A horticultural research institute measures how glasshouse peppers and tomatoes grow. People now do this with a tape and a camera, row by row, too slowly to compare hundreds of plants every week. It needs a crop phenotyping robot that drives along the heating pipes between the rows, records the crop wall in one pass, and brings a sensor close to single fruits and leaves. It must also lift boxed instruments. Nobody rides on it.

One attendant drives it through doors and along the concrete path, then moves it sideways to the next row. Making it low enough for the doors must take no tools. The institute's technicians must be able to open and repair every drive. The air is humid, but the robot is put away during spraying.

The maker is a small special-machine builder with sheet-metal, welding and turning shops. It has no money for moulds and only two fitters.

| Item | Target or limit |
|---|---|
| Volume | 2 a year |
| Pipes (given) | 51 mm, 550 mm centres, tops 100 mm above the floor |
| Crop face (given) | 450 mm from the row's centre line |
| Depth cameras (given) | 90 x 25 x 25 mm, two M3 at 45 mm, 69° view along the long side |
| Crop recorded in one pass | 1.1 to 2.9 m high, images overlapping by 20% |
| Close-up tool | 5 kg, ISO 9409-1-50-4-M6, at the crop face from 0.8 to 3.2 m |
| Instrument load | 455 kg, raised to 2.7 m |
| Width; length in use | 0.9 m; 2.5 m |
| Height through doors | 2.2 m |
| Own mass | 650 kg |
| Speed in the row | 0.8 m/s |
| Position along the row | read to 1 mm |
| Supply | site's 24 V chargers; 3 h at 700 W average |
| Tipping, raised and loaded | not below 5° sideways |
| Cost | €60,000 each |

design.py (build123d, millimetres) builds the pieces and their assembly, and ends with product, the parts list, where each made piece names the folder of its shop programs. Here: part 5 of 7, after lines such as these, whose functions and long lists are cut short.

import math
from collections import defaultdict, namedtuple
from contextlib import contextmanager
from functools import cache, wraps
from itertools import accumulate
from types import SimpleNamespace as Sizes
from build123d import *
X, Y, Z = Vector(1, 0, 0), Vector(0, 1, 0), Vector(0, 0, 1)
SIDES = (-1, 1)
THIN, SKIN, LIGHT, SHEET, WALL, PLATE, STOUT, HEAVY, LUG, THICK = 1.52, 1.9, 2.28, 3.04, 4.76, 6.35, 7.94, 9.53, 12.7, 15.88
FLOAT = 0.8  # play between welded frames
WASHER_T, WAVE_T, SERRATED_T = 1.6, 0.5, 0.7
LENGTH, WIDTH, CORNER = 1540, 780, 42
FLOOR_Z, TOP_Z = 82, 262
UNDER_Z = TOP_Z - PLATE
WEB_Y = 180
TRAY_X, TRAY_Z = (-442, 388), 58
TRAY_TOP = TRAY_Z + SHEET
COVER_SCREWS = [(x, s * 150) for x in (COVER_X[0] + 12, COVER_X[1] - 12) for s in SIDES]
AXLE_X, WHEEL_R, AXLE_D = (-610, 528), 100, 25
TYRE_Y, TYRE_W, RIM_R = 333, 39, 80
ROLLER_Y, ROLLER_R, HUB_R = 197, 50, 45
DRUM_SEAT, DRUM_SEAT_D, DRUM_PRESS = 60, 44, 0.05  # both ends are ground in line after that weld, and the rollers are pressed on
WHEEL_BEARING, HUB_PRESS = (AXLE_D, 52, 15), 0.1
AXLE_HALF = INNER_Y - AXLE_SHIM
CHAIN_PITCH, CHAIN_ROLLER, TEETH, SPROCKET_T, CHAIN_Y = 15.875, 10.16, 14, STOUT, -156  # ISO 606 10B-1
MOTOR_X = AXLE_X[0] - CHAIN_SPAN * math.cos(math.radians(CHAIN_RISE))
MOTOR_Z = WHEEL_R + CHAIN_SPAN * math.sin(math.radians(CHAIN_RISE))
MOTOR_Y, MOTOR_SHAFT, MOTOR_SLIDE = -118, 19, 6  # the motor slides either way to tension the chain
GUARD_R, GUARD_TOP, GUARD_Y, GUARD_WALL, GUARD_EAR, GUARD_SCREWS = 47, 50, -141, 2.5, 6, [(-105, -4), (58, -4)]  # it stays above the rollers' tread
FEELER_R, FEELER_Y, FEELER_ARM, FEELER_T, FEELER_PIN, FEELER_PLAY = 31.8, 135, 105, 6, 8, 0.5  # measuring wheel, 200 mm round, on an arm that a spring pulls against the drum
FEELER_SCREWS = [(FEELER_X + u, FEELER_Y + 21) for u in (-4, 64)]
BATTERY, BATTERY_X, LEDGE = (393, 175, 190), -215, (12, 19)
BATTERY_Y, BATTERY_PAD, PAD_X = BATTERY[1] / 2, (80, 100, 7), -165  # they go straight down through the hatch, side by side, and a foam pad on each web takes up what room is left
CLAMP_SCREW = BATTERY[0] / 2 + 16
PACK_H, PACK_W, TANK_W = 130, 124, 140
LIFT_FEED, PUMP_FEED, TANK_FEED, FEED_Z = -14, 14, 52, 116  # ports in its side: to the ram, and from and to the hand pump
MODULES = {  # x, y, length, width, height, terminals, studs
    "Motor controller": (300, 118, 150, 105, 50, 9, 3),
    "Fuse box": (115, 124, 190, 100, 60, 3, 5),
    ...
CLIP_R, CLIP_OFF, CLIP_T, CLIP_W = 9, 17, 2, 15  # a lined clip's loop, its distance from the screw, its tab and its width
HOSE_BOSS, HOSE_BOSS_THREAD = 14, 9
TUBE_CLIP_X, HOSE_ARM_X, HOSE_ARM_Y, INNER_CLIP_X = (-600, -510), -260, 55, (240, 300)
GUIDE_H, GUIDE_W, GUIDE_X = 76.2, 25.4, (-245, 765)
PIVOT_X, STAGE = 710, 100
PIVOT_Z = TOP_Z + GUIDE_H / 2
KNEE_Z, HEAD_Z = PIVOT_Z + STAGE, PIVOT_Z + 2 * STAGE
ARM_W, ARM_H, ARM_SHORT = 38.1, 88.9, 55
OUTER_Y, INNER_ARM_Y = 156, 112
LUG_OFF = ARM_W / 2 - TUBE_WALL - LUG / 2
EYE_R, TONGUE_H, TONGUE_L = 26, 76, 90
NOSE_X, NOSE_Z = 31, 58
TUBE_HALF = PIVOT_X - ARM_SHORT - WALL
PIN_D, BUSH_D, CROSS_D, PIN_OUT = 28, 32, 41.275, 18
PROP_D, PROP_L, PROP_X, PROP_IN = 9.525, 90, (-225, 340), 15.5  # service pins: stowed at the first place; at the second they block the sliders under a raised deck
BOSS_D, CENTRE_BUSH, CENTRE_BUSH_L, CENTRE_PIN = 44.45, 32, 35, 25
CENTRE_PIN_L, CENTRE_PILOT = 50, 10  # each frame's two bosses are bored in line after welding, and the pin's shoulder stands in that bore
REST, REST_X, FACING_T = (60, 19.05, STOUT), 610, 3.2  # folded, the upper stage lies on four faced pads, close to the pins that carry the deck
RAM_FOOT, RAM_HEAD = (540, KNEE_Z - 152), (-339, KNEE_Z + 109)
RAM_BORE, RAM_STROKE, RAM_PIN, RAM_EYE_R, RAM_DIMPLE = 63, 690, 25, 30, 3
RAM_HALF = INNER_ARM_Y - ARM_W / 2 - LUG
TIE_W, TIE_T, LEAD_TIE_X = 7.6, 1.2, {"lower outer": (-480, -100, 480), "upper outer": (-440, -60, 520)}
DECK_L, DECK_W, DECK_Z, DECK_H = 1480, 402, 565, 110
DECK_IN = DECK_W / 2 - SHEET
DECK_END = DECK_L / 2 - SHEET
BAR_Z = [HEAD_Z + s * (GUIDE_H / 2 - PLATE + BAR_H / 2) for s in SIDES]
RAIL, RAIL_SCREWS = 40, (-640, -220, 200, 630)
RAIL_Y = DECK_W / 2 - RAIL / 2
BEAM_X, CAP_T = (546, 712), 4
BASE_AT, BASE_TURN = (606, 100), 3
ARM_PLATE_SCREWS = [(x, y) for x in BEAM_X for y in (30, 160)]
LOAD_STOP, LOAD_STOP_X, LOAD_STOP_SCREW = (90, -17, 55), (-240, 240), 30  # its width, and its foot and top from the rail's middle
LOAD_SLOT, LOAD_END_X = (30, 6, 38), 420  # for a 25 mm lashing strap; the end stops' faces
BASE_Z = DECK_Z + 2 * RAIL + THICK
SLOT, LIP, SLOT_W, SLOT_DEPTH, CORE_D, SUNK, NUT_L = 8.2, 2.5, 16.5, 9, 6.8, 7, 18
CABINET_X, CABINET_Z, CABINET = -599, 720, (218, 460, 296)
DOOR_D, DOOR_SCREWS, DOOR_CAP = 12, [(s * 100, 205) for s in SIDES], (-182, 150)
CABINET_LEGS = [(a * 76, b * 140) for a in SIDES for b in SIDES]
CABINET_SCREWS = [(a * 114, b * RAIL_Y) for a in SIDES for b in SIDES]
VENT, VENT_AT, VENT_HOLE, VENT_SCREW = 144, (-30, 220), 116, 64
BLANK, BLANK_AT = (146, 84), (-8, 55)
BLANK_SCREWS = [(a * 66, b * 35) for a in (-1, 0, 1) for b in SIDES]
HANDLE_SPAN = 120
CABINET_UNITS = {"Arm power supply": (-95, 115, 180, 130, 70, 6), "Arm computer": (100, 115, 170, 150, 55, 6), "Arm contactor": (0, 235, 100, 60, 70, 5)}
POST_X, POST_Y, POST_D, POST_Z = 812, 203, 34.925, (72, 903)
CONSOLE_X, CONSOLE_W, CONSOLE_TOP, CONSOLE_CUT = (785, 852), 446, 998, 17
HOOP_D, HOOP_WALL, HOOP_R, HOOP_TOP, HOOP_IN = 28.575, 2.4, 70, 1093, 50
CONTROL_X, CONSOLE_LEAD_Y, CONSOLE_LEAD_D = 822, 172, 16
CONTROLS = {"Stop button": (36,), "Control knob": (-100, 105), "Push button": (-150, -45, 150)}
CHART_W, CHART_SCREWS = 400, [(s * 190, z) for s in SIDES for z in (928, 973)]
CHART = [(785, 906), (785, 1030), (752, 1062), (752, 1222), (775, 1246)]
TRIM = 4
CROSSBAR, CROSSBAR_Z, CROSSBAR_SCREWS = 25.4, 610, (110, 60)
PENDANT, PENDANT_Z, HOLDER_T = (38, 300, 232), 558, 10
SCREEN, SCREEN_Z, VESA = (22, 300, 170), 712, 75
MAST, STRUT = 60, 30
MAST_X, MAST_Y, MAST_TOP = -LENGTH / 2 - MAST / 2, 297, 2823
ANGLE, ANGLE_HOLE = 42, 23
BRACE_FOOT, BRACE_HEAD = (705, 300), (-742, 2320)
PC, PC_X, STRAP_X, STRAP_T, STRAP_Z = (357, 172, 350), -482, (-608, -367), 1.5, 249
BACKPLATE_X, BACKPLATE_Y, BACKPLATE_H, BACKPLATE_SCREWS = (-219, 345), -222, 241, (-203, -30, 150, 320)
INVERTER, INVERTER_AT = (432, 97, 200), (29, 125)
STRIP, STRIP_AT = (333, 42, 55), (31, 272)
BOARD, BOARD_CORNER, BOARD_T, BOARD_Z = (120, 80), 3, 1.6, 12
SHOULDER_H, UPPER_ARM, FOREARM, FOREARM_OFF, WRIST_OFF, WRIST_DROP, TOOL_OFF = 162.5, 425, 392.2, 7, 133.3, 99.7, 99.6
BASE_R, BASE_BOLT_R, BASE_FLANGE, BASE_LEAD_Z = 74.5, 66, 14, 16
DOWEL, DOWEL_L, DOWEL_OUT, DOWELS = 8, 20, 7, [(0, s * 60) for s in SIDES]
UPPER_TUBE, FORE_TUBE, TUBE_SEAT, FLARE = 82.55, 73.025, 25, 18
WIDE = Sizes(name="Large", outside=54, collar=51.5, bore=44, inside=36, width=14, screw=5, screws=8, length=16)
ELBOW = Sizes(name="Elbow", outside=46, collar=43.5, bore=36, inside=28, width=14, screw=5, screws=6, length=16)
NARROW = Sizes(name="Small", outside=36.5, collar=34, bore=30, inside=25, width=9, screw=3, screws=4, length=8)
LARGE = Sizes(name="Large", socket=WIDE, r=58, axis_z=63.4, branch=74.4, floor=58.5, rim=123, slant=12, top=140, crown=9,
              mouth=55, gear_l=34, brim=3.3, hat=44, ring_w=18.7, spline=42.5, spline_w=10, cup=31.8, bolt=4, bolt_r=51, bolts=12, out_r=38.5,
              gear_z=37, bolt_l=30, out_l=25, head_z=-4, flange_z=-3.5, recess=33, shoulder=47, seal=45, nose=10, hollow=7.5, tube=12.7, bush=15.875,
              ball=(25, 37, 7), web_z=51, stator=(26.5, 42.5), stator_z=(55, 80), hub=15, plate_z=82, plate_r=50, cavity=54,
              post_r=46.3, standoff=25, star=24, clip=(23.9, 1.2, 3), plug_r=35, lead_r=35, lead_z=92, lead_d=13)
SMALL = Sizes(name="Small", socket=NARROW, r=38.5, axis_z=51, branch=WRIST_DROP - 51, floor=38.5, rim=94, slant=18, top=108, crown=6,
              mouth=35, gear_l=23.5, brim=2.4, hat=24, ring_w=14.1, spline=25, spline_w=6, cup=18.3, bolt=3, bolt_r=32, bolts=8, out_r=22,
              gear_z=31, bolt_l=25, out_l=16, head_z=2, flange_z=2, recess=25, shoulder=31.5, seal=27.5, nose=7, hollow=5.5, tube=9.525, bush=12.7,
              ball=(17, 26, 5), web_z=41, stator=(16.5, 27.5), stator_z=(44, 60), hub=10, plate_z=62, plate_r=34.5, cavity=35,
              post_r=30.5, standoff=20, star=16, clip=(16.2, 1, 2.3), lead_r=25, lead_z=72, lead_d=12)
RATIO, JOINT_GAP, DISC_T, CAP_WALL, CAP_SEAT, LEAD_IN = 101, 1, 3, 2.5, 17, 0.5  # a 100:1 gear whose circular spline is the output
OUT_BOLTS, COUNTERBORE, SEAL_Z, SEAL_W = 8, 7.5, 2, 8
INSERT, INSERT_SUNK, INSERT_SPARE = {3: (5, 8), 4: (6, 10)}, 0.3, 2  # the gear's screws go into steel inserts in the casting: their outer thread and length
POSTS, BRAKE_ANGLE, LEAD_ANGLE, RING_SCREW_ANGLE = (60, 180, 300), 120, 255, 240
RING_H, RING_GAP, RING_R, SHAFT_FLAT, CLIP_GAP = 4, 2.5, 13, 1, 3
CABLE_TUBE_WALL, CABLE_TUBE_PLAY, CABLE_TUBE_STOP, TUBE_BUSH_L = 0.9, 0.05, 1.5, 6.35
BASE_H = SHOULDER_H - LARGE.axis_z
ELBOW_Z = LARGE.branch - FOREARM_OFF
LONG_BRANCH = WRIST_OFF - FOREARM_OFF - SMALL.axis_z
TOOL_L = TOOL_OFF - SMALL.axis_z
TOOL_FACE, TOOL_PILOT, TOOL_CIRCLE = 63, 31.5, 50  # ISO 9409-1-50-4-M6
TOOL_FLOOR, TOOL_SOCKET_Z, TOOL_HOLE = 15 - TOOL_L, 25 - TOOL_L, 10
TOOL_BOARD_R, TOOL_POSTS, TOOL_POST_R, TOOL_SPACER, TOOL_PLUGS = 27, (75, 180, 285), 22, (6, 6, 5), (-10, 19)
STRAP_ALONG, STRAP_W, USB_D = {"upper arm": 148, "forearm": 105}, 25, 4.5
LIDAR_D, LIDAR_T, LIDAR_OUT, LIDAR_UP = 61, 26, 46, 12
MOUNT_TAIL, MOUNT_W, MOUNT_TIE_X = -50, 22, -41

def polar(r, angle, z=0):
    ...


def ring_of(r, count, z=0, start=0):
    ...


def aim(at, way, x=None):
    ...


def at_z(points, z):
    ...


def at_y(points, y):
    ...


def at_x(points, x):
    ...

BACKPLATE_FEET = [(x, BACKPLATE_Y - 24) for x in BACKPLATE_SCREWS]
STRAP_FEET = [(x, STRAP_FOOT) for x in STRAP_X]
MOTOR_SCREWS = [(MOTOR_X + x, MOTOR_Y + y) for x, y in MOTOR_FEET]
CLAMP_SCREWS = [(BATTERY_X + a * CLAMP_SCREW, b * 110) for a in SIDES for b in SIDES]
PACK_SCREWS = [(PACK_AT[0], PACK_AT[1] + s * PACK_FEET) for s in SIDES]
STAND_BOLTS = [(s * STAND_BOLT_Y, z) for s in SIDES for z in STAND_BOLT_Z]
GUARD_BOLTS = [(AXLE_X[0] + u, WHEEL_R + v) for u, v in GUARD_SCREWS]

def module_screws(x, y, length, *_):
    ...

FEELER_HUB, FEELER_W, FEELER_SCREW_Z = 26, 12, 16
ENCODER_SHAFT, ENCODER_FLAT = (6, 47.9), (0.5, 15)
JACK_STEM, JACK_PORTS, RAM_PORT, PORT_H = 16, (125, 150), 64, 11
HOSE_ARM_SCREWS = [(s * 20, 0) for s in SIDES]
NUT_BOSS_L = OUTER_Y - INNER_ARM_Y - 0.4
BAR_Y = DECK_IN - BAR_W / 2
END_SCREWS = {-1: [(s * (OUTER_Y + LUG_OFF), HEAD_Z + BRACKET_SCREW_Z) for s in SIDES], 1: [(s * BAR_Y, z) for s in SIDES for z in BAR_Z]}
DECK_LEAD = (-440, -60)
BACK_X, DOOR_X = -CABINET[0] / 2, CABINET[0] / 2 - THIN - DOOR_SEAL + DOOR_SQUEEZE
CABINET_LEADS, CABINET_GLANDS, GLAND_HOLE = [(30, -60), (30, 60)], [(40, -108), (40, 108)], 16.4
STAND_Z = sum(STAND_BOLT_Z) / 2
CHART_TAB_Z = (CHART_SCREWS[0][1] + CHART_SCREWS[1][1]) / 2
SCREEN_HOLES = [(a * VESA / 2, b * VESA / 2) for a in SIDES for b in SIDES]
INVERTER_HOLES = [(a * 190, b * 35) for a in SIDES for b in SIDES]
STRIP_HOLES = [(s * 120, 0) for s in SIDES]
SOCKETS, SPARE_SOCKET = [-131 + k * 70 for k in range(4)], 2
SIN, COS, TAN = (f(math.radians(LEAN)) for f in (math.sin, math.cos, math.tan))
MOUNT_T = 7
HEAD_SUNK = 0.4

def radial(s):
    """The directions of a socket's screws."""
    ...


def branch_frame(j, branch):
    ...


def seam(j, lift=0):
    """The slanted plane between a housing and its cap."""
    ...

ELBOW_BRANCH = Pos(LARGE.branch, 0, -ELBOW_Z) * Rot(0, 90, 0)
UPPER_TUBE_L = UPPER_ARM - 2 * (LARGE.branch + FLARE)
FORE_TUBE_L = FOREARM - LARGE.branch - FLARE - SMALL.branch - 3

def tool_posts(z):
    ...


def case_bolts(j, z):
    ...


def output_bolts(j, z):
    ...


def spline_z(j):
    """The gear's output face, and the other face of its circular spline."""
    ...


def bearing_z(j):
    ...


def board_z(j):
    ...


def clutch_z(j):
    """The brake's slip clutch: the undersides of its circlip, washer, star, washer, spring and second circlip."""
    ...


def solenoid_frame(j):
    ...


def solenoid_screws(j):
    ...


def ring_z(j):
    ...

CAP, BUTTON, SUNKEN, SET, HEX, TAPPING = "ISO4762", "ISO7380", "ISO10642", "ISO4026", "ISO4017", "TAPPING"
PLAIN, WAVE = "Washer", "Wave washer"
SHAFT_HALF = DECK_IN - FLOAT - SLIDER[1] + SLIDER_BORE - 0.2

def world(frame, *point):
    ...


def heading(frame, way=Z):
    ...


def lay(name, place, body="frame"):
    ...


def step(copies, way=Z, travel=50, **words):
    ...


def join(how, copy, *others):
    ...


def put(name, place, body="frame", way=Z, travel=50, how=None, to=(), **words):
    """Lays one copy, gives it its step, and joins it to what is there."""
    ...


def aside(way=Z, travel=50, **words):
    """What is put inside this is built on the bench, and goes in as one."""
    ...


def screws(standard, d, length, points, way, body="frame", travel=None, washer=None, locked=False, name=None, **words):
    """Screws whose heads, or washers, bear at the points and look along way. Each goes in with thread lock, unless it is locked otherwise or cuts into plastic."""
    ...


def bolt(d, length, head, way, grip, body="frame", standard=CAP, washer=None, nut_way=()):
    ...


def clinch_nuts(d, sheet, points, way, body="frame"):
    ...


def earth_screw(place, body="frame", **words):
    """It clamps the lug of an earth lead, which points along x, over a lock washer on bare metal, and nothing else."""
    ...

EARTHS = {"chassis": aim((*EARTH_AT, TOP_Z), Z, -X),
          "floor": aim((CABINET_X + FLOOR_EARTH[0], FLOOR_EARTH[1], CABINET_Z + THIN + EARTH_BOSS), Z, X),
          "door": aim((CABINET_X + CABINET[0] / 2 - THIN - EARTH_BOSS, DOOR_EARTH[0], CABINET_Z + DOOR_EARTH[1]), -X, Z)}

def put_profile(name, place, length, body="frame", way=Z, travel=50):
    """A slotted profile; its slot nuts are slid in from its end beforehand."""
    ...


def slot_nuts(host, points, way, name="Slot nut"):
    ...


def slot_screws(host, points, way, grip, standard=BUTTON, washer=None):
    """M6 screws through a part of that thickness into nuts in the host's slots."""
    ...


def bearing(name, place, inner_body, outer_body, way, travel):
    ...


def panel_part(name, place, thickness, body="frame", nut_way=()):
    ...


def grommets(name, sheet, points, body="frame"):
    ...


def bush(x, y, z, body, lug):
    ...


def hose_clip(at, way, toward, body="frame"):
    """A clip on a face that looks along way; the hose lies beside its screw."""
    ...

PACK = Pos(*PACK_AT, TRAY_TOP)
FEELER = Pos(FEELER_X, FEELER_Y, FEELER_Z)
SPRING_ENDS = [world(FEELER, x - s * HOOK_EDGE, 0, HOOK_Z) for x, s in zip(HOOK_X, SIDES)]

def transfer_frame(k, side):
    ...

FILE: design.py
def running_gear():
    for k, side in enumerate(SIDES, 1):
        transfer_frame(k, side)

    shaft = aim((MOTOR_X, MOTOR_Y, MOTOR_Z), Y, X)
    with aside(-Z, 190):
        step([lay("Gearmotor", Pos(MOTOR_X, MOTOR_Y, MOTOR_Z)), lay("Gearmotor shaft", shaft, "motor shaft")])
        sprocket = shaft * Pos(0, 0, CHAIN_Y - MOTOR_Y)
        put("Motor sprocket", sprocket, "motor shaft", -Y, 40)
        screws(SET, 6, 16, [world(sprocket, MOTOR_SHAFT / 2 + 16, 0, 18)], X, "motor shaft")
    screws(BUTTON, 8, 20, at_z(MOTOR_SCREWS, TOP_Z), Z, washer=PLAIN)
    with aside(-Z, 190):
        bracket = put("Encoder bracket", FEELER)
        clinch_nuts(6, bracket, at_z(FEELER_SCREWS, UNDER_Z - SHEET), -Z)
        with aside(-Y, 20):
            put("Encoder arm", FEELER, "encoder arm")
            encoder = FEELER * aim((0, 0, -FEELER_ARM), -Y)
            step([lay("Wheel encoder", encoder, "encoder arm"), lay("Wheel encoder shaft", encoder * Pos(0, 0, -13.9), "measuring wheel")], Y, 40)
            put("Panel nut", encoder * Pos(0, 0, FEELER_T), "encoder arm", -Y, 30)
            wheel = encoder * Pos(0, 0, 14)
            step([lay(name, wheel, "measuring wheel") for name in ("Measuring wheel hub", "Measuring wheel")], -Y, 24)
            screws(SET, 4, 6, [world(wheel, 9 - ENCODER_FLAT[0], 0, FEELER_SCREW_Z)], heading(wheel, X), "measuring wheel")
        put("Encoder pivot", FEELER * aim((0, 0, 0), -Y), way=-Y, travel=20)
        put("Lock nut M6", FEELER * aim((0, SHEET, 0), Y), way=Y, travel=10)
        put("Encoder spring", aim(SPRING_ENDS[0], X), way=-Y, travel=20)
    screws(BUTTON, 6, 16, at_z(FEELER_SCREWS, TOP_Z), Z, washer=PLAIN)

    for x, body in zip(AXLE_X, ("drive wheels", "idler wheels")):
        out = lambda s, y: aim((x, s * y, WHEEL_R), s * Y, X)
        with aside(-Z, 130):
            drum = put("Drum tube", out(1, 0), body)
            if body == "drive wheels":
                put("Drum sprocket", out(1, CHAIN_Y), body, -Y, 120, "weld", drum)
            rollers = [put("Rail roller", out(s, ROLLER_Y), body, s * Y, DRUM_SEAT + 5, "press", drum) for s in SIDES]
            for s, roller in zip(SIDES, rollers):
                disc = put("Wheel disc", out(s, TYRE_Y), body, s * Y, 45, "press", roller)
                put("Tyre", out(s, TYRE_Y), body, s * Y, 45, "press", disc)
                rings = bearing("Wheel bearing", out(s, TYRE_Y + TYRE_W - WHEEL_BEARING[2]), "frame", body, s * Y, 20)
                join("press", rings[1], roller)
            put("Axle", out(1, 0), "frame", Y, WIDTH)
            for s in SIDES:
                put("Axle spacer", out(s, TYRE_Y + TYRE_W), way=s * Y, travel=16)
        for s in SIDES:
            put("Axle shim", out(s, AXLE_HALF), way=-Z, travel=40)
            screws(HEX, 12, 30, [(x, s * WIDTH / 2, WHEEL_R)], s * Y)
    put("Chain", aim((AXLE_X[0], CHAIN_Y, WHEEL_R), Y, Vector(MOTOR_X - AXLE_X[0], 0, MOTOR_Z - WHEEL_R)), in_place="wound")  # closed by its connecting link
    put("Chain guard", Pos(AXLE_X[0], 0, WHEEL_R), way=-Z, travel=115)
    for x, z in GUARD_BOLTS:
        bolt(6, 20, (x, GUARD_EAR - WEB_Y, z), Y, GUARD_EAR + WALL, standard=BUTTON, washer=PLAIN)


def supply():
    put("Power pack", PACK, path=[X * -165, Z * 220])
    screws(BUTTON, 8, 16, at_z(PACK_SCREWS, TRAY_Z), -Z)
    for name, size in MODULES.items():
        put(name, Pos(*size[:2], TRAY_TOP), **({"path": [Y * -50, Z * 210]} if name == "Motor controller" else {"travel": 210}))
        screws(BUTTON, 5, 12, at_z(module_screws(*size), TRAY_Z), -Z)
    put("Hose end", PACK * aim((LIFT_FEED, PACK_W / 2, FEED_Z), Y), path=[Y * 15, Z * 120])
    for s, web in zip(SIDES, ("Web-2", "Web-1")):  # the pads are self-adhesive
        put("Battery pad", Pos(PAD_X, s * (WEB_Y - BATTERY_PAD[2] / 2), TRAY_TOP + LEDGE[1]), how="glue", to=web, path=[Y * -s * 20, Z * 210])
    for s in SIDES:
        put("Battery", Pos(BATTERY_X, s * BATTERY_Y, TRAY_TOP) * Rot(0, 0, 90 + 90 * s), travel=210)
    for k, s in enumerate(SIDES):
        put("Battery clamp", Pos(BATTERY_X + s * CLAMP_SCREW, 0, TRAY_TOP) * Rot(0, 0, 90 - 90 * s), travel=210)
        screws(BUTTON, 6, 10, at_z(CLAMP_SCREWS[2 * k:2 * k + 2], TRAY_TOP + LIGHT), Z)
    put("Battery cover", Pos(0, 0, TOP_Z), travel=90)
    screws(BUTTON, 6, 8, at_z(COVER_SCREWS, TOP_Z + SKIN), Z)
    computer = put("Computer", Pos(PC_X, PC[1] / 2 - WIDTH / 2, TOP_Z))
    for x in STRAP_X:
        put("Strap", Pos(x, PC[1] / 2 - WIDTH / 2, TOP_Z), how="tie", to=computer, in_place="wound")  # pulled tight over it and screwed down at both ends
        put("Strap clip", aim((x, -WIDTH / 2 - STRAP_T, STRAP_Z - 12), -Y, X), way=-Y, travel=10)
    screws(BUTTON, 6, 8, at_z(STRAP_FEET, TOP_Z + STRAP_T), Z)
    for x, s in zip(STRAP_X, SIDES):
        bolt(6, 20, (x, -WIDTH / 2 - STRAP_T - 5, STRAP_Z - 12), -Y, STRAP_T + 5 + WALL, standard=BUTTON, washer=PLAIN, nut_way=[X * s * 110, Z * -200])
    plate = Pos(0, BACKPLATE_Y, TOP_Z)
    unit = lambda at: plate * Pos(at[0], -SHEET, at[1])
    put("Inverter plate", plate)
    screws(BUTTON, 6, 10, at_z(BACKPLATE_FEET, TOP_Z + SHEET), Z)
    for name, at, holes in (("Inverter", INVERTER_AT, INVERTER_HOLES), ("Socket strip", STRIP_AT, STRIP_HOLES)):
        copy = put(name, unit(at), way=-Y, travel=20)
        screws(BUTTON, 5, 12, [world(unit(at), p) for p in at_y(holes, SHEET)], Y)
    for k, name in ((0, "Mains plug"), (1, "Router supply"), (3, "Mains plug")):  # the sockets' contacts grip them
        put(name, unit(STRIP_AT) * aim((SOCKETS[k], 17 - STRIP[1], 0), -Y), way=-Y, travel=20, how="press", to=copy)


RAM_WAY = Vector(RAM_HEAD[0] - RAM_FOOT[0], 0, RAM_HEAD[1] - RAM_FOOT[1]).normalized()
# For each frame: its tubes' y, its middle, and at the mast end and the stand end its lug and the height of that pin.
FRAMES = {"lower outer": (OUTER_Y, PIVOT_Z + STAGE / 2, ("Pivot", PIVOT_Z), ("Pivot", KNEE_Z)),
          "lower inner": (INNER_ARM_Y, PIVOT_Z + STAGE / 2, ("Pivot", KNEE_Z), ("Slider", PIVOT_Z)),
          "upper outer": (OUTER_Y, KNEE_Z + STAGE / 2, ("Pivot", HEAD_Z), ("Hinge", KNEE_Z)),
          "upper inner": (INNER_ARM_Y, KNEE_Z + STAGE / 2, ("Hinge", KNEE_Z), ("Slider", HEAD_Z))}

# The lift's hose is clipped to bosses under the lower outer tube on the far side, and inside the lower inner one.
BOSS_Z, INNER_BOSS_Y, INNER_HOSE_Z = PIVOT_Z + (STAGE - ARM_H) / 2 - HOSE_BOSS, INNER_ARM_Y - ARM_W / 2 - HOSE_BOSS, PIVOT_Z + STAGE / 2 - CLIP_OFF
HOSE_BOSSES = {"lower outer": [aim((x, OUTER_Y, BOSS_Z), -Z) for x in (*TUBE_CLIP_X, *[HOSE_ARM_X + u for u, _ in HOSE_ARM_SCREWS])],
               "lower inner": [aim((x, INNER_BOSS_Y, INNER_HOSE_Z + CLIP_OFF), -Y) for x in INNER_CLIP_X]}


def ram_frame(at):
    return aim((at[0], 0, at[1]), RAM_WAY.cross(Y), RAM_WAY)


BANJO = aim(world(ram_frame(RAM_FOOT), RAM_PORT, 0, 0) + Y * (RAM_BORE / 2 + PORT_H), Y, RAM_WAY)


def cross_bolt_way(end, z):
    return Vector(-end * SIN, 0, COS) if z == KNEE_Z else -X


def scissor_frame(body):
    y, z, *ends = FRAMES[body]
    outer, lugs, bosses, rests, pads = y == OUTER_Y, defaultdict(list), [], [], []
    size = "Outer" if outer else "Inner"
    for s in SIDES:
        with aside(Y, 130):
            tube = put("Scissor tube", aim((0, s * y, z), X, Z), body)
            start = y + ARM_W / 2 - (NUT_BOSS_L if outer else ARM_W)
            bosses.append(put("Nut boss" if outer else "Bush boss", aim((0, s * start, z), s * Y, X), body, s * Y, 50, "weld", tube))
            for end, (kind, pin_z) in zip(SIDES, ends):
                flip = Rot(0, 0, 90 - 90 * end) * Rot(180 * (pin_z > z), 0, 0)
                side = s if kind == "Hinge" else -s
                lugs[end].append(put(kind + " lug", Pos(end * PIVOT_X, s * y + side * LUG_OFF, pin_z) * flip, body, end * X, TONGUE_L + 5, "weld", tube))
                put("Tube cap", aim((end * TUBE_HALF, s * y, z), end * X, -side * end * Z), body, -side * Y, 20, "weld", [tube, lugs[end][-1]])
            if not outer:
                name, (u, v), flip = ("Ram foot lug", RAM_FOOT, 0) if z < KNEE_Z else ("Ram head lug", RAM_HEAD, 180)
                put(name, Pos(u, s * (RAM_HALF + LUG / 2), v) * Rot(flip, 0, 0), body, -s * Y, 20, "weld", tube)
            if z < KNEE_Z:
                rests.append(Pos(-REST_X if outer else REST_X, s * y, z + ARM_H / 2))
                pads.append(put("Rest pad", rests[-1], body, Z, 20, "weld", tube))
            for boss in HOSE_BOSSES.get(body, ()) if s > 0 else ():
                put("Hose boss", boss, body, heading(boss), 20, "weld", tube)
        if s < 0:
            ties = {}
            for end, (kind, pin_z) in zip(SIDES, ends):
                if kind == "Pivot":
                    ties[end] = put(size + " cross tube", aim((end * PIVOT_X, 0, pin_z), Y, cross_bolt_way(end, pin_z)), body, Y, 20)
                elif kind == "Slider":
                    ties[end] = put("Slider shaft", aim((end * PIVOT_X, -SHAFT_HALF, pin_z), Y), body, Y, 120)
                else:
                    ties[end] = put(size + " cross plate", Pos(end * (PIVOT_X + NOSE_X), 0, pin_z) * Rot(0, 0, 90 - 90 * end), body, end * X, 20)
    for end, (kind, pin_z) in zip(SIDES, ends):
        join("weld", ties[end], *lugs[end])
        for s, lug in zip(SIDES, lugs[end]):
            if kind == "Hinge":
                bush(end * PIVOT_X, s * (y + LUG_OFF), pin_z, body, lug)
    for s, boss in zip(SIDES, bosses):
        if not outer:
            put("Centre bush", aim((0, s * (y - CENTRE_BUSH_L / 2), z), s * Y, X), body, s * Y, 45, "press", boss)
    for rest, copy in zip(rests, pads):
        put("Rest facing", rest * Pos(0, 0, REST[2]), body, Z, 10, "glue", copy)
    for x in LEAD_TIE_X.get(body, ()):
        put("Lead tie", Pos(x, y, z) * Rot(0, 180 * (z > KNEE_Z), 0), body, how="tie", to=tube, in_place="wound")


def scissor_stage(level, way):
    z = FRAMES[level + " outer"][1]
    with aside():
        scissor_frame(level + " outer")
    with aside(way, 900, turn={"at": (0, 0, z), "axis": Y * -way.Z, "angle": 30}):
        scissor_frame(level + " inner")
    for s in SIDES:
        put("Centre pin", aim((0, s * (OUTER_Y + ARM_W / 2 - NUT_BOSS_L + CENTRE_PILOT), z), -s * Y), level + " outer", -s * Y, 82)


def hose_fixings():
    body, arm = "lower outer", Pos(HOSE_ARM_X, OUTER_Y, BOSS_Z - WALL)
    screws(BUTTON, 6, 8, [p for x in TUBE_CLIP_X for p in hose_clip((x, OUTER_Y, BOSS_Z), -Z, Y, body)], -Z, body)
    with aside(-Z, 40):
        put("Hose arm", arm, body)
        screws(BUTTON, 6, 8, hose_clip((HOSE_ARM_X, HOSE_ARM_Y + CLIP_OFF, BOSS_Z), Z, -Y, body), Z, body)
    screws(BUTTON, 6, 12, [world(arm, p) for p in at_z(HOSE_ARM_SCREWS, 0)], -Z, body)
    screws(BUTTON, 6, 8, [p for boss in HOSE_BOSSES["lower inner"] for p in hose_clip(boss.position, -Y, -Z, "lower inner")], -Y, "lower inner")


def scissor_pin(end, z, body):
    y, at, way = FRAMES[body][0], Vector(end * PIVOT_X, 0, z), cross_bolt_way(end, z)
    with aside(Y, 2 * y + 80):
        put("Outer pin" if y == OUTER_Y else "Inner pin", aim(at, Y, way), body)
        for s in SIDES:
            hidden = z == HEAD_Z and s < 0  # behind the deck's near skirt: this one points down
            put("Angled grease nipple" if hidden else "Grease nipple", aim(at + Y * s * (y + PIN_OUT), s * Y, X - Z if hidden else None), body, s * Y, 8)
    bolt(6, 50, at + way * (CROSS_D / 2), way, CROSS_D, body, BUTTON, nut_way=[Z * 40, X * -150] if z == HEAD_Z else ())


def ram_pin(at, body, way):
    put("Ram pin", aim((at[0], 0, at[1]), Y, way), body, Y, 280)
    screws(SET, 6, 20, [Vector(at[0], s * (RAM_HALF + LUG / 2), at[1]) + way * (RAM_PIN / 2 - RAM_DIMPLE + 20) for s in SIDES], way, body)


def lift():
    with aside(path=[X * 95, Z * 150]):
        with aside():
            scissor_stage("lower", -Z)
        hose_fixings()
        with aside(Z, 200):
            step([lay("Lift barrel", ram_frame(RAM_FOOT), "lift barrel"), lay("Lift rod", ram_frame(RAM_HEAD), "lift rod")])
            put("Banjo", BANJO, "lift barrel", Y, 15)
        ram_pin(RAM_FOOT, "lower inner", -Z)
        with aside(Z, 200):
            scissor_stage("upper", Z)
        scissor_pin(-1, KNEE_Z, "lower inner")
        scissor_pin(1, KNEE_Z, "lower outer")
        ram_pin(RAM_HEAD, "upper inner", Z)
        for z, body in ((PIVOT_Z, "bottom sliders"), (HEAD_Z, "top sliders")):
            for s in SIDES:
                put("Slider", aim((PIVOT_X, s * (DECK_IN - FLOAT), z), -s * Y, X), body, s * Y, 20)
    scissor_pin(-1, PIVOT_Z, "lower outer")
    for s in SIDES:
        put("Service pin", Pos(PROP_X[0], s * (DECK_IN + PLATE - PROP_IN), TOP_Z), travel=80, how="rests", to="Chassis top-1")


def deck():
    with aside(path=[X * -70, Z * 150]):
        top = put("Deck", Pos(0, 0, DECK_Z), "deck")
        for z in BAR_Z[::-1]:
            for s in SIDES:
                put("Guide bar", Pos((DECK_END + GUIDE_X[0]) / 2, s * BAR_Y, z), "deck", -s * Y, 30, "weld", top)
        brackets = [put("Deck bracket", Pos(-PIVOT_X, s * (OUTER_Y + LUG_OFF), HEAD_Z), "deck", -Z, 120, "weld", top) for s in SIDES]
        for s, bracket in zip(SIDES, brackets):
            bush(-PIVOT_X, s * (OUTER_Y + LUG_OFF), HEAD_Z, "deck", bracket)
        clinch_nuts(6, top, [(x, s * RAIL_Y, DECK_Z - SHEET) for x in RAIL_SCREWS for s in SIDES], -Z, "deck")
    scissor_pin(-1, HEAD_Z, "upper outer")
    grommets("Deck", top, [(*DECK_LEAD, DECK_Z - SHEET)], "deck")
    for end, name, x in ((-1, "Mast end plate", -DECK_L / 2), (1, "Stand end plate", DECK_END)):
        put(name, Pos(x, 0, DECK_Z), "deck", way=end * X, travel=30)
        screws(BUTTON, 6, 12, at_x(END_SCREWS[end], end * DECK_L / 2), end * X, "deck")
    rail_top, rails, beams = DECK_Z + RAIL, [], []
    for s in SIDES:
        rails.append(put_profile("Deck rail", aim((0, s * RAIL_Y, DECK_Z + RAIL / 2), X, Y), DECK_L, "deck"))
    screws(SUNKEN, 6, 40, [(x, s * RAIL_Y, rail_top - SUNK) for x in RAIL_SCREWS for s in SIDES], Z, "deck")
    for x in BEAM_X:
        beams.append(put_profile("Arm beam", aim((x, 0, rail_top + RAIL / 2), Y, -X), DECK_W, "deck"))
        for s, rail in zip(SIDES, rails):
            slot_nuts(rail, [(x, s * RAIL_Y, rail_top)], Z)
        screws(SUNKEN, 6, 40, [(x, s * RAIL_Y, rail_top + RAIL - SUNK) for s in SIDES], Z, "deck")
        for s in SIDES:
            put("Beam cap", aim((x, s * (DECK_W / 2 - CAP_T), rail_top + RAIL / 2), s * Y, X), "deck", s * Y, 15, "press", beams[-1])
    for s, rail in zip(SIDES, rails):  # the load stands between these stops
        face = Vector(0, s * DECK_W / 2, DECK_Z + RAIL / 2)
        for x in LOAD_STOP_X:
            put("Load stop", Pos(face + X * x) * Rot(0, 0, 90 + 90 * s), "deck", s * Y, 10)
            slot_screws(rail, [face + X * (x + k * LOAD_STOP_SCREW) for k in SIDES], s * Y, WALL)
        for end in SIDES:
            corner = Vector(end * LOAD_END_X, s * RAIL_Y, rail_top)
            put("Angle bracket", aim(corner, Z, end * X), "deck", Z, 10)
            slot_screws(rail, [corner + X * end * ANGLE_HOLE], Z, 4.5)
    with aside():
        plate = put("Arm plate", Pos(*BASE_AT, rail_top + RAIL), "deck")
        for x, y in DOWELS:
            put("Dowel", BASE * Pos(x, y, DOWEL_OUT - DOWEL_L), "deck", Z, 15, "press", plate)
    for x, beam in zip(BEAM_X, beams):
        slot_screws(beam, [(u, v, rail_top + RAIL) for u, v in ARM_PLATE_SCREWS if u == x], Z, THICK, CAP, PLAIN)

    with aside():
        put("Cabinet plate", Pos(CABINET_X, 0, rail_top), "deck")
        step([lay("Cabinet leg", Pos(CABINET_X + x, y, rail_top + PLATE), "deck") for x, y in CABINET_LEGS])
        screws(BUTTON, 8, 20, [(CABINET_X + x, y, rail_top) for x, y in CABINET_LEGS], -Z, "deck")
    for s, rail in zip(SIDES, rails):
        slot_screws(rail, [(CABINET_X + x, y, rail_top) for x, y in CABINET_SCREWS if y * s > 0], Z, PLATE, washer=PLAIN)
    box, (depth, width, height) = Pos(CABINET_X, 0, CABINET_Z), CABINET
    inside = lambda points: [world(box, p) for p in points]
    with aside():
        floor = put("Cabinet floor", box, "deck")
        put("Earth boss", EARTHS["floor"], "deck", how="weld", to=floor)
        shell = put("Cabinet shell", box, "deck", how="weld", to=floor)
        for y, z in DOOR_SCREWS:
            put("Door post", box * aim((depth / 2 - THIN, y, z), X), "deck", X, 220, "weld", shell)
        put("Cabinet roof", box * Pos(0, 0, height - THIN), "deck", how="weld", to=shell)
        earth_screw(EARTHS["floor"], "deck", path=[Z * 20, X * 180])
        for at in inside(at_z(CABINET_GLANDS, 0)):
            put("Gland", aim(at, -Z), "deck", -Z, 12)
            put("Gland nut", Pos(at + Z * THIN), "deck", Z, 10)
        put("Handle", box * Pos(0, 0, height), "deck")
        screws(BUTTON, 6, 12, inside([(0, s * HANDLE_SPAN / 2, height - THIN) for s in SIDES]), -Z, "deck")
        for s in SIDES:
            put("Filter fan", box * aim((VENT_AT[0], s * width / 2, VENT_AT[1]), s * Y, X), "deck", s * Y, 40)
            screws(BUTTON, 4, 8, inside([(VENT_AT[0] + k * VENT_SCREW, s * (width / 2 - THIN), VENT_AT[1] + k * VENT_SCREW) for k in SIDES]), -s * Y, "deck")
        blank = box * aim((BLANK_AT[0], -width / 2, BLANK_AT[1]), -Y, X)
        clinch_nuts(3, shell, [world(blank, p) for p in at_z(BLANK_SCREWS, -THIN)], Y, "deck")
        put("Blanking plate", blank, "deck", -Y, 10)
        screws(BUTTON, 3, 6, [world(blank, p) for p in at_z(BLANK_SCREWS, THIN)], -Y, "deck")
    screws(BUTTON, 8, 20, inside(at_z(CABINET_LEGS, THIN)), Z, "deck")
    grommets("Cabinet", floor, inside(at_z(CABINET_LEADS, 0)), "deck")
    for name, size in CABINET_UNITS.items():
        put(name, box * aim((BACK_X + THIN, *size[:2]), X, Y), "deck", X, 220)
        screws(BUTTON, 5, 10, inside(at_x(module_screws(*size), BACK_X)), -X, "deck")
    with aside(X, 40):
        door = put("Cabinet door", box * aim((depth / 2, 0, height / 2), -X, Y), "deck")
        put("Earth boss", EARTHS["door"], "deck", -X, 20, "weld", door)
        put("Door gasket", box * aim((depth / 2 - THIN, 0, height / 2), -X, Y), "deck", -X, 20, "glue", door)
        earth_screw(EARTHS["door"], "deck")
        panel_part("Door cap", box * aim((depth / 2, *DOOR_CAP), X), THIN, "deck")
    step([lay("Door knob", box * aim((depth / 2, y, z), X), "deck") for y, z in DOOR_SCREWS], X, 15)


# The arm lies along the deck. Each joint has a frame for its housing and one for its output, which plugs into a socket.
SOCKET_OF = lambda case, j, branch=None: case * branch_frame(j, branch or j.branch)
CASE_OF = lambda socket, j, branch=None: socket * branch_frame(j, branch or j.branch).inverse()
BASE = Pos(*BASE_AT, BASE_Z)

OUT_1 = BASE * Pos(0, 0, BASE_H)
CASE_1 = OUT_1 * Rot(0, 0, BASE_TURN - 90)
OUT_2 = SOCKET_OF(CASE_1, LARGE)
CASE_2 = OUT_2 * Rot(0, 0, -90)
OUT_3 = CASE_2 * Pos(UPPER_ARM, 0, 0)
CASE_3 = OUT_3 * Rot(0, 0, 180)
CASE_4 = OUT_3 * Pos(FOREARM, 0, SMALL.axis_z - ELBOW_Z) * Rot(0, 180, 0)
OUT_4 = CASE_4 * Rot(0, 0, 90)
CASE_5 = CASE_OF(OUT_4, SMALL, LONG_BRANCH)
OUT_5 = CASE_5 * Rot(0, 0, -90)
CASE_6 = CASE_OF(OUT_5, SMALL)
OUT_6 = CASE_6
ARM = {  # size, housing, its frame and body, the output's frame and body
    "base": (LARGE, "Large housing", CASE_1, "shoulder link", OUT_1, "deck"),
    "shoulder": (LARGE, "Large housing", CASE_2, "upper arm", OUT_2, "shoulder link"),
    "elbow": (LARGE, "Large housing", CASE_3, "upper arm", OUT_3, "forearm"),
    "wrist 1": (SMALL, "Small housing", CASE_4, "forearm", OUT_4, "wrist link 1"),
    "wrist 2": (SMALL, "Long wrist housing", CASE_5, "wrist link 1", OUT_5, "wrist link 2"),
    "wrist 3": (SMALL, "Small housing", CASE_6, "wrist link 2", OUT_6, "tool"),
}
INSIDE = {}


def arm_joint(axis, way):
    j, name, case, body, out, out_body = ARM[axis]
    size, rotor, up, board = j.name + " ", axis + " rotor", heading(case), board_z(j)
    on, clocked = lambda z: case * Pos(0, 0, z), case * Rot(0, 0, RING_SCREW_ANGLE - 180)
    with aside(way, 30):
        housing = put(name, case, body)
        step([lay(f"Thread insert M{j.bolt}", case * Pos(p), body) for p in case_bolts(j, j.gear_z + INSERT_SUNK)], -up, j.gear_z + INSERT[j.bolt][1] + 2)
        front = bearing(size + "rotor bearing", on(j.web_z - j.ball[2]), rotor, body, up, j.rim - j.gear_z)
        stator = put(size + "stator", on(0), body, up, j.rim - j.web_z, "glue", housing)
        with aside(up, j.rim - j.gear_z + j.gear_l):
            shaft = put(size + "rotor shaft", case, rotor)
            magnets = put(size + "rotor", on(j.stator_z[0]), rotor, up, 55, "glue", shaft)
            put(size + "tube bush", on(board - RING_GAP - TUBE_BUSH_L), rotor, up, 10, "press", shaft)
        with aside(up, 45):  # the plate takes its bearing on the bench; a sleeve on the inner ring then presses both on, with the shaft's nose on the anvil
            plate = put(size + "rear plate", case, body)
            rear = bearing(size + "rotor bearing", on(j.plate_z), rotor, body, -up, 10)
            put(size + "brake solenoid", case * solenoid_frame(j), body, up, 10)
            screws(SUNKEN, 3, 8, [world(case, p) for p in solenoid_screws(j)], -up, body)
        join("press", housing, front[1])
        join("press", plate, rear[1])
        join("press", shaft, front[0], rear[0])
        step([lay(size + "standoff", case * Pos(polar(j.post_r, a, j.plate_z + DISC_T)), body) for a in POSTS], up, 45)
        clutch = [put(size + part, on(z), axis + " star" if part == "brake star" else rotor, up, 30)
                  for part, z in zip(("circlip", "friction washer", "brake star", "friction washer", "clutch spring", "circlip"), clutch_z(j))]
        put(size + "motor encoder ring", on(board - RING_GAP - RING_H), rotor, up, 25, "glue", shaft)
        gear = [lay(size + "circular spline", out, out_body), lay(size + "wave generator", on(spline_z(j)[0] + 1), rotor), lay(size + "flexspline", case, body),
                lay(size + "output bearing outer ring", case, body), lay(size + "output bearing inner ring", out, out_body)]
        step(gear, -up, j.gear_z + 2)
        join("glue", gear[1], shaft)  # with retaining compound, against the shaft's shoulder
        screws(CAP, j.bolt, j.bolt_l, [world(case, p) for p in case_bolts(j, bearing_z(j)[0])], -up, body, j.bolt_l + 20)
        put(size + "seal", on(SEAL_Z), body, -up, 12, "press", housing)
        with aside(-up, j.top):
            flange = put(size + "output flange", out, out_body)
            put(size + "cable tube", clocked, out_body, up, 20, "glue", flange)
        screws(CAP, j.bolt, j.out_l, [world(out, p) for p in output_bolts(j, j.head_z)], -up, out_body, j.out_l + 15)
        put(size + "drive board", on(board), body, up, 20)
        step([lay("Board spacer", case * Pos(polar(j.post_r, a, board + BOARD_T)), body) for a in POSTS], up, 10)
        ring = clocked * Pos(0, 0, ring_z(j))
        put(size + "output encoder ring", ring, out_body, up, 12)
        screws(SET, 2.5, 6, [world(ring, CABLE_TUBE_PLAY * 2 - j.tube / 2 - 6, 0, RING_H / 2)], -heading(ring, X), out_body)
        put(size + "gasket", case * Location(seam(j)), body, up, 45)
        put(size + "cap", case, body, up, 45)
        screws(CAP, 3, 10, [world(case, polar(j.post_r, a, board + CAP_SEAT)) for a in POSTS], up, body, 25)
    INSIDE[axis] = Sizes(stator=stator, rotor=magnets, spline=gear[0], generator=gear[1], star=clutch[2], washer=clutch[3])
    return housing


def lock(s, frame, body, holder):
    """The radial screws of a socket, and the band over them."""
    for way in radial(s):
        screws(SUNKEN, s.screw, s.length, [world(frame, way * (s.collar - HEAD_SUNK) - Z * (s.width / 2))], heading(frame, way), body)
    put(s.name + " band", frame * Pos(0, 0, 0.2 - s.width), body, how="press", to=holder, in_place="opened")  # stretched over the link, and held by its own tension


def arm_tube(name, d, length, near, near_name, far, far_name, body):
    way, frame = heading(near), near * Pos(0, 0, FLARE)
    with aside(way, 30):
        ends = [put(near_name, near, body)]
        tube = put(name, frame, body, way, 35, "glue", ends)
        ends.append(put(far_name, far, body, way, 35, "glue", tube))
        for end, z in zip(ends, (TUBE_SEAT / 2, length - TUBE_SEAT / 2)):
            put("Tube pin", frame * aim((d / 2 - 0.1, 0, z), -X), body, heading(frame, X), 10, "press", end)
        put(name.replace("tube", "strap"), aim(world(near, 0, 0, STRAP_ALONG[body]), way, -Z), body, how="tie", to=tube, in_place="wound")
    return way


TOOL = OUT_6 * Pos(0, 0, -TOOL_L) * Rot(180, 0, 0)


def arm():
    base = put("Arm base", BASE, "deck")
    put("Gland", BASE * aim((-BASE_R, 0, BASE_LEAD_Z), -X), "deck", -X, 12)
    screws(CAP, 8, 30, [world(BASE, p) for p in ring_of(BASE_BOLT_R, 4, BASE_FLANGE, 45)], Z, "deck", 90, PLAIN)
    with aside(Z, 30):
        shoulder = arm_joint("base", Z)
        housing = arm_joint("shoulder", heading(OUT_2))
        lock(WIDE, OUT_2, "shoulder link", shoulder)
        near, far = SOCKET_OF(CASE_2, LARGE), SOCKET_OF(CASE_3, LARGE)
        way = arm_tube("Upper arm tube", UPPER_TUBE, UPPER_TUBE_L, near, "Upper arm end", far, "Upper arm end", "upper arm")
        lock(WIDE, near, "upper arm", housing)
        lock(WIDE, far, "upper arm", arm_joint("elbow", way))
        elbow = put("Elbow", OUT_3, "forearm", -heading(OUT_3), 30)
        lock(WIDE, OUT_3, "forearm", elbow)
        near, far = OUT_3 * ELBOW_BRANCH, SOCKET_OF(CASE_4, SMALL)
        way = arm_tube("Forearm tube", FORE_TUBE, FORE_TUBE_L, near, "Forearm elbow end", far, "Forearm wrist end", "forearm")
        lock(ELBOW, near, "forearm", elbow)
        lock(NARROW, far, "forearm", arm_joint("wrist 1", way))
        lock(NARROW, OUT_4, "wrist link 1", arm_joint("wrist 2", -heading(OUT_4)))
        lock(NARROW, OUT_5, "wrist link 2", arm_joint("wrist 3", -heading(OUT_5)))
        out = heading(TOOL)
        with aside(out, 30):
            flange, board = put("Tool flange", OUT_6, "tool"), TOOL_FLOOR + TOOL_SPACER[0]
            put("Flange plug", OUT_6 * Pos(0, 0, 6 - TOOL_L), "tool", out, 15, "press", flange)
            socket, side = OUT_6 * aim((37.5, 0, TOOL_SOCKET_Z), X), heading(OUT_6, X)
            put("Tool socket", socket, "tool", side, 12)
            put("Socket cap", socket * Pos(0, 0, 3), "tool", side, 10)
            step([lay("Tool board spacer", OUT_6 * Pos(p), "tool") for p in tool_posts(TOOL_FLOOR)], -out, 45)
            put("Tool board", OUT_6 * Pos(0, 0, board), "tool", -out, 40)
            screws(BUTTON, 3, 6, [world(OUT_6, p) for p in tool_posts(board + BOARD_T)], -out, "tool", 40)
        lock(NARROW, OUT_6, "tool", flange)
        mount = put("Lidar mount", TOOL, "tool", out, 10)
        screws(CAP, 6, 16, [world(TOOL, p) for p in ring_of(TOOL_CIRCLE / 2, 4, 8, 45)], out, "tool", washer=PLAIN)
        put("Tip camera", TOOL * Pos(LIDAR_UP, 0, LIDAR_OUT), "tool", out, 30)
        under = TOOL * aim((LIDAR_UP - LIDAR_D / 2 - 4.5, 0, LIDAR_OUT + LIDAR_T / 2), -X)
        put("Washer M6", under, "tool", heading(under), 5)
        put("Tripod screw", under * Pos(0, 0, WASHER_T), "tool", heading(under), 15)
        put("Mount tie", TOOL * Pos(MOUNT_TIE_X, 0, LIDAR_OUT), "tool", how="tie", to=mount, in_place="wound")
    lock(WIDE, OUT_1, "deck", base)


def stand():
    posts = []
    for s in SIDES:
        with aside(X):
            posts.append(put("Post", Pos(POST_X, s * POST_Y, POST_Z[0])))
            put("Post bracket", Pos(LENGTH / 2, 0, STAND_Z) * Rot(90 - 90 * s, 0, 0), way=-X, travel=20, how="weld", to=posts[-1])
            put("Post plug", Pos(POST_X, s * POST_Y, POST_Z[0]), way=-Z, travel=20, how="press", to=posts[-1])
    for at in at_x(STAND_BOLTS, LENGTH / 2 + WALL):
        bolt(10, 25, at, X, 2 * WALL, standard=HEX)
    holder, screen = Pos(POST_X + CROSSBAR / 2 + HOLDER_T, 0, PENDANT_Z), Pos(POST_X - CROSSBAR / 2 - SHEET, 0, SCREEN_Z)
    with aside(Z, 340):
        bar = put("Crossbar", aim((POST_X, 0, CROSSBAR_Z), Y, X))
        for s, post in zip(SIDES, posts):
            put("Tube clamp", Pos(POST_X, s * POST_Y, CROSSBAR_Z) * Rot(0, 0, 90 - 90 * s), way=s * Y, travel=25, how="clamp", to=[bar, post])
        with aside(-X, 20):
            put("Screen plate", screen)
            put("Screen", screen, way=-X, travel=10)
            screws(BUTTON, 4, 10, [world(screen, p) for p in at_x(SCREEN_HOLES, SHEET)], X)
        screws(BUTTON, 6, 12, [world(screen, 0, s * CROSSBAR_SCREWS[1], CROSSBAR_Z - SCREEN_Z) for s in SIDES], -X)
        cradle = put("Pendant holder", holder, way=X, travel=20)
        screws(BUTTON, 6, 16, [world(holder, -HOLDER_T / 2 - 0.5, s * CROSSBAR_SCREWS[0], CROSSBAR_Z - PENDANT_Z) for s in SIDES], X, washer=PLAIN)
    step([pendant := lay("Pendant", holder), lay("Pendant glass", holder), lay("Pendant stop button", holder * aim((PENDANT[0], -32, PENDANT[2] - 26), X))], Z, 80)
    join("rests", pendant, cradle)
    level = lambda z: Pos(POST_X, 0, z)
    with aside(Z, HOOP_IN + 10):
        floor = put("Console floor", level(POST_Z[1]))
        shell = put("Console shell", level(POST_Z[1] + SHEET), how="weld", to=floor)
        for s in SIDES:
            put("Console tab", Pos(CONSOLE_X[0], 0, CHART_TAB_Z) * Rot(90 - 90 * s, 0, 0), way=-X, travel=20, how="weld", to=shell)
        top = put("Console top", level(CONSOLE_TOP - SHEET), how="weld", to=shell)
        hoop = put("Hoop", level(POST_Z[1] - HOOP_IN), travel=160, how="weld", to=[top, floor])
        grommets("Console", floor, [(POST_X, -CONSOLE_LEAD_Y, POST_Z[1])])
        for name, places in CONTROLS.items():
            for y in places:
                put(name, Pos(CONTROL_X, y, CONSOLE_TOP), path=[Z * 22, X * 70])
                put("Panel nut", Pos(CONTROL_X, y, CONSOLE_TOP - SHEET - 5), path=[Z * -19, X * -70])
        board = put("Chart board", Pos(CHART[0][0], 0, CHART[0][1]), way=-X, travel=20)
        screws(BUTTON, 5, 8, at_x(CHART_SCREWS, CHART[0][0] - SKIN), -X)
    for s in SIDES:
        bolt(6, 45, (POST_X + POST_D / 2, s * POST_Y, POST_Z[1] - HOOP_IN / 2), X, POST_D)
    for s in SIDES:
        put("Side trim", Pos(CHART[0][0], s * (CHART_W + TRIM) / 2, CHART[0][1]), way=s * Y, travel=10, how="glue", to=board)
    (u0, v0), (u1, v1) = CHART[-2:]
    rise = Vector(u1 - u0, 0, v1 - v0).normalized()
    put("Top trim", aim(Vector(u1, 0, v1) - Y.cross(rise) * (SKIN / 2), rise, Y.cross(rise)), way=rise, travel=10, how="glue", to=board)
    put("Clip camera", Pos(POST_X, -POST_Y, CONSOLE_TOP), way=-Y, travel=50, how="clamp", to=hoop)


BRACE_WAY = Vector(BRACE_HEAD[0] - BRACE_FOOT[0], 0, BRACE_HEAD[1] - BRACE_FOOT[1]).normalized()
BRACE = aim((BRACE_FOOT[0], MAST_Y, BRACE_FOOT[1]), BRACE_WAY, Y.cross(BRACE_WAY))
MAST_BACK, MAST_FRONT, MAST_NEAR, MAST_FAR = MAST_X - MAST / 2, MAST_X + MAST / 2, MAST_Y - MAST / 2, MAST_Y + MAST / 2
OUTRIGGER_Y = MAST_NEAR + STRUT / 2


def camera(name, mount, holes, body):
    """A camera on the face of its printed mount, screwed from behind."""
    at = mount * Pos(holes[0][0], -MOUNT_T, 0)
    step([lay(name, at, body), lay(name + " face", at, body)], -Y, 10)
    screws(CAP, 3, 10, [world(mount, p) for p in at_y(holes, 0)], Y, body)
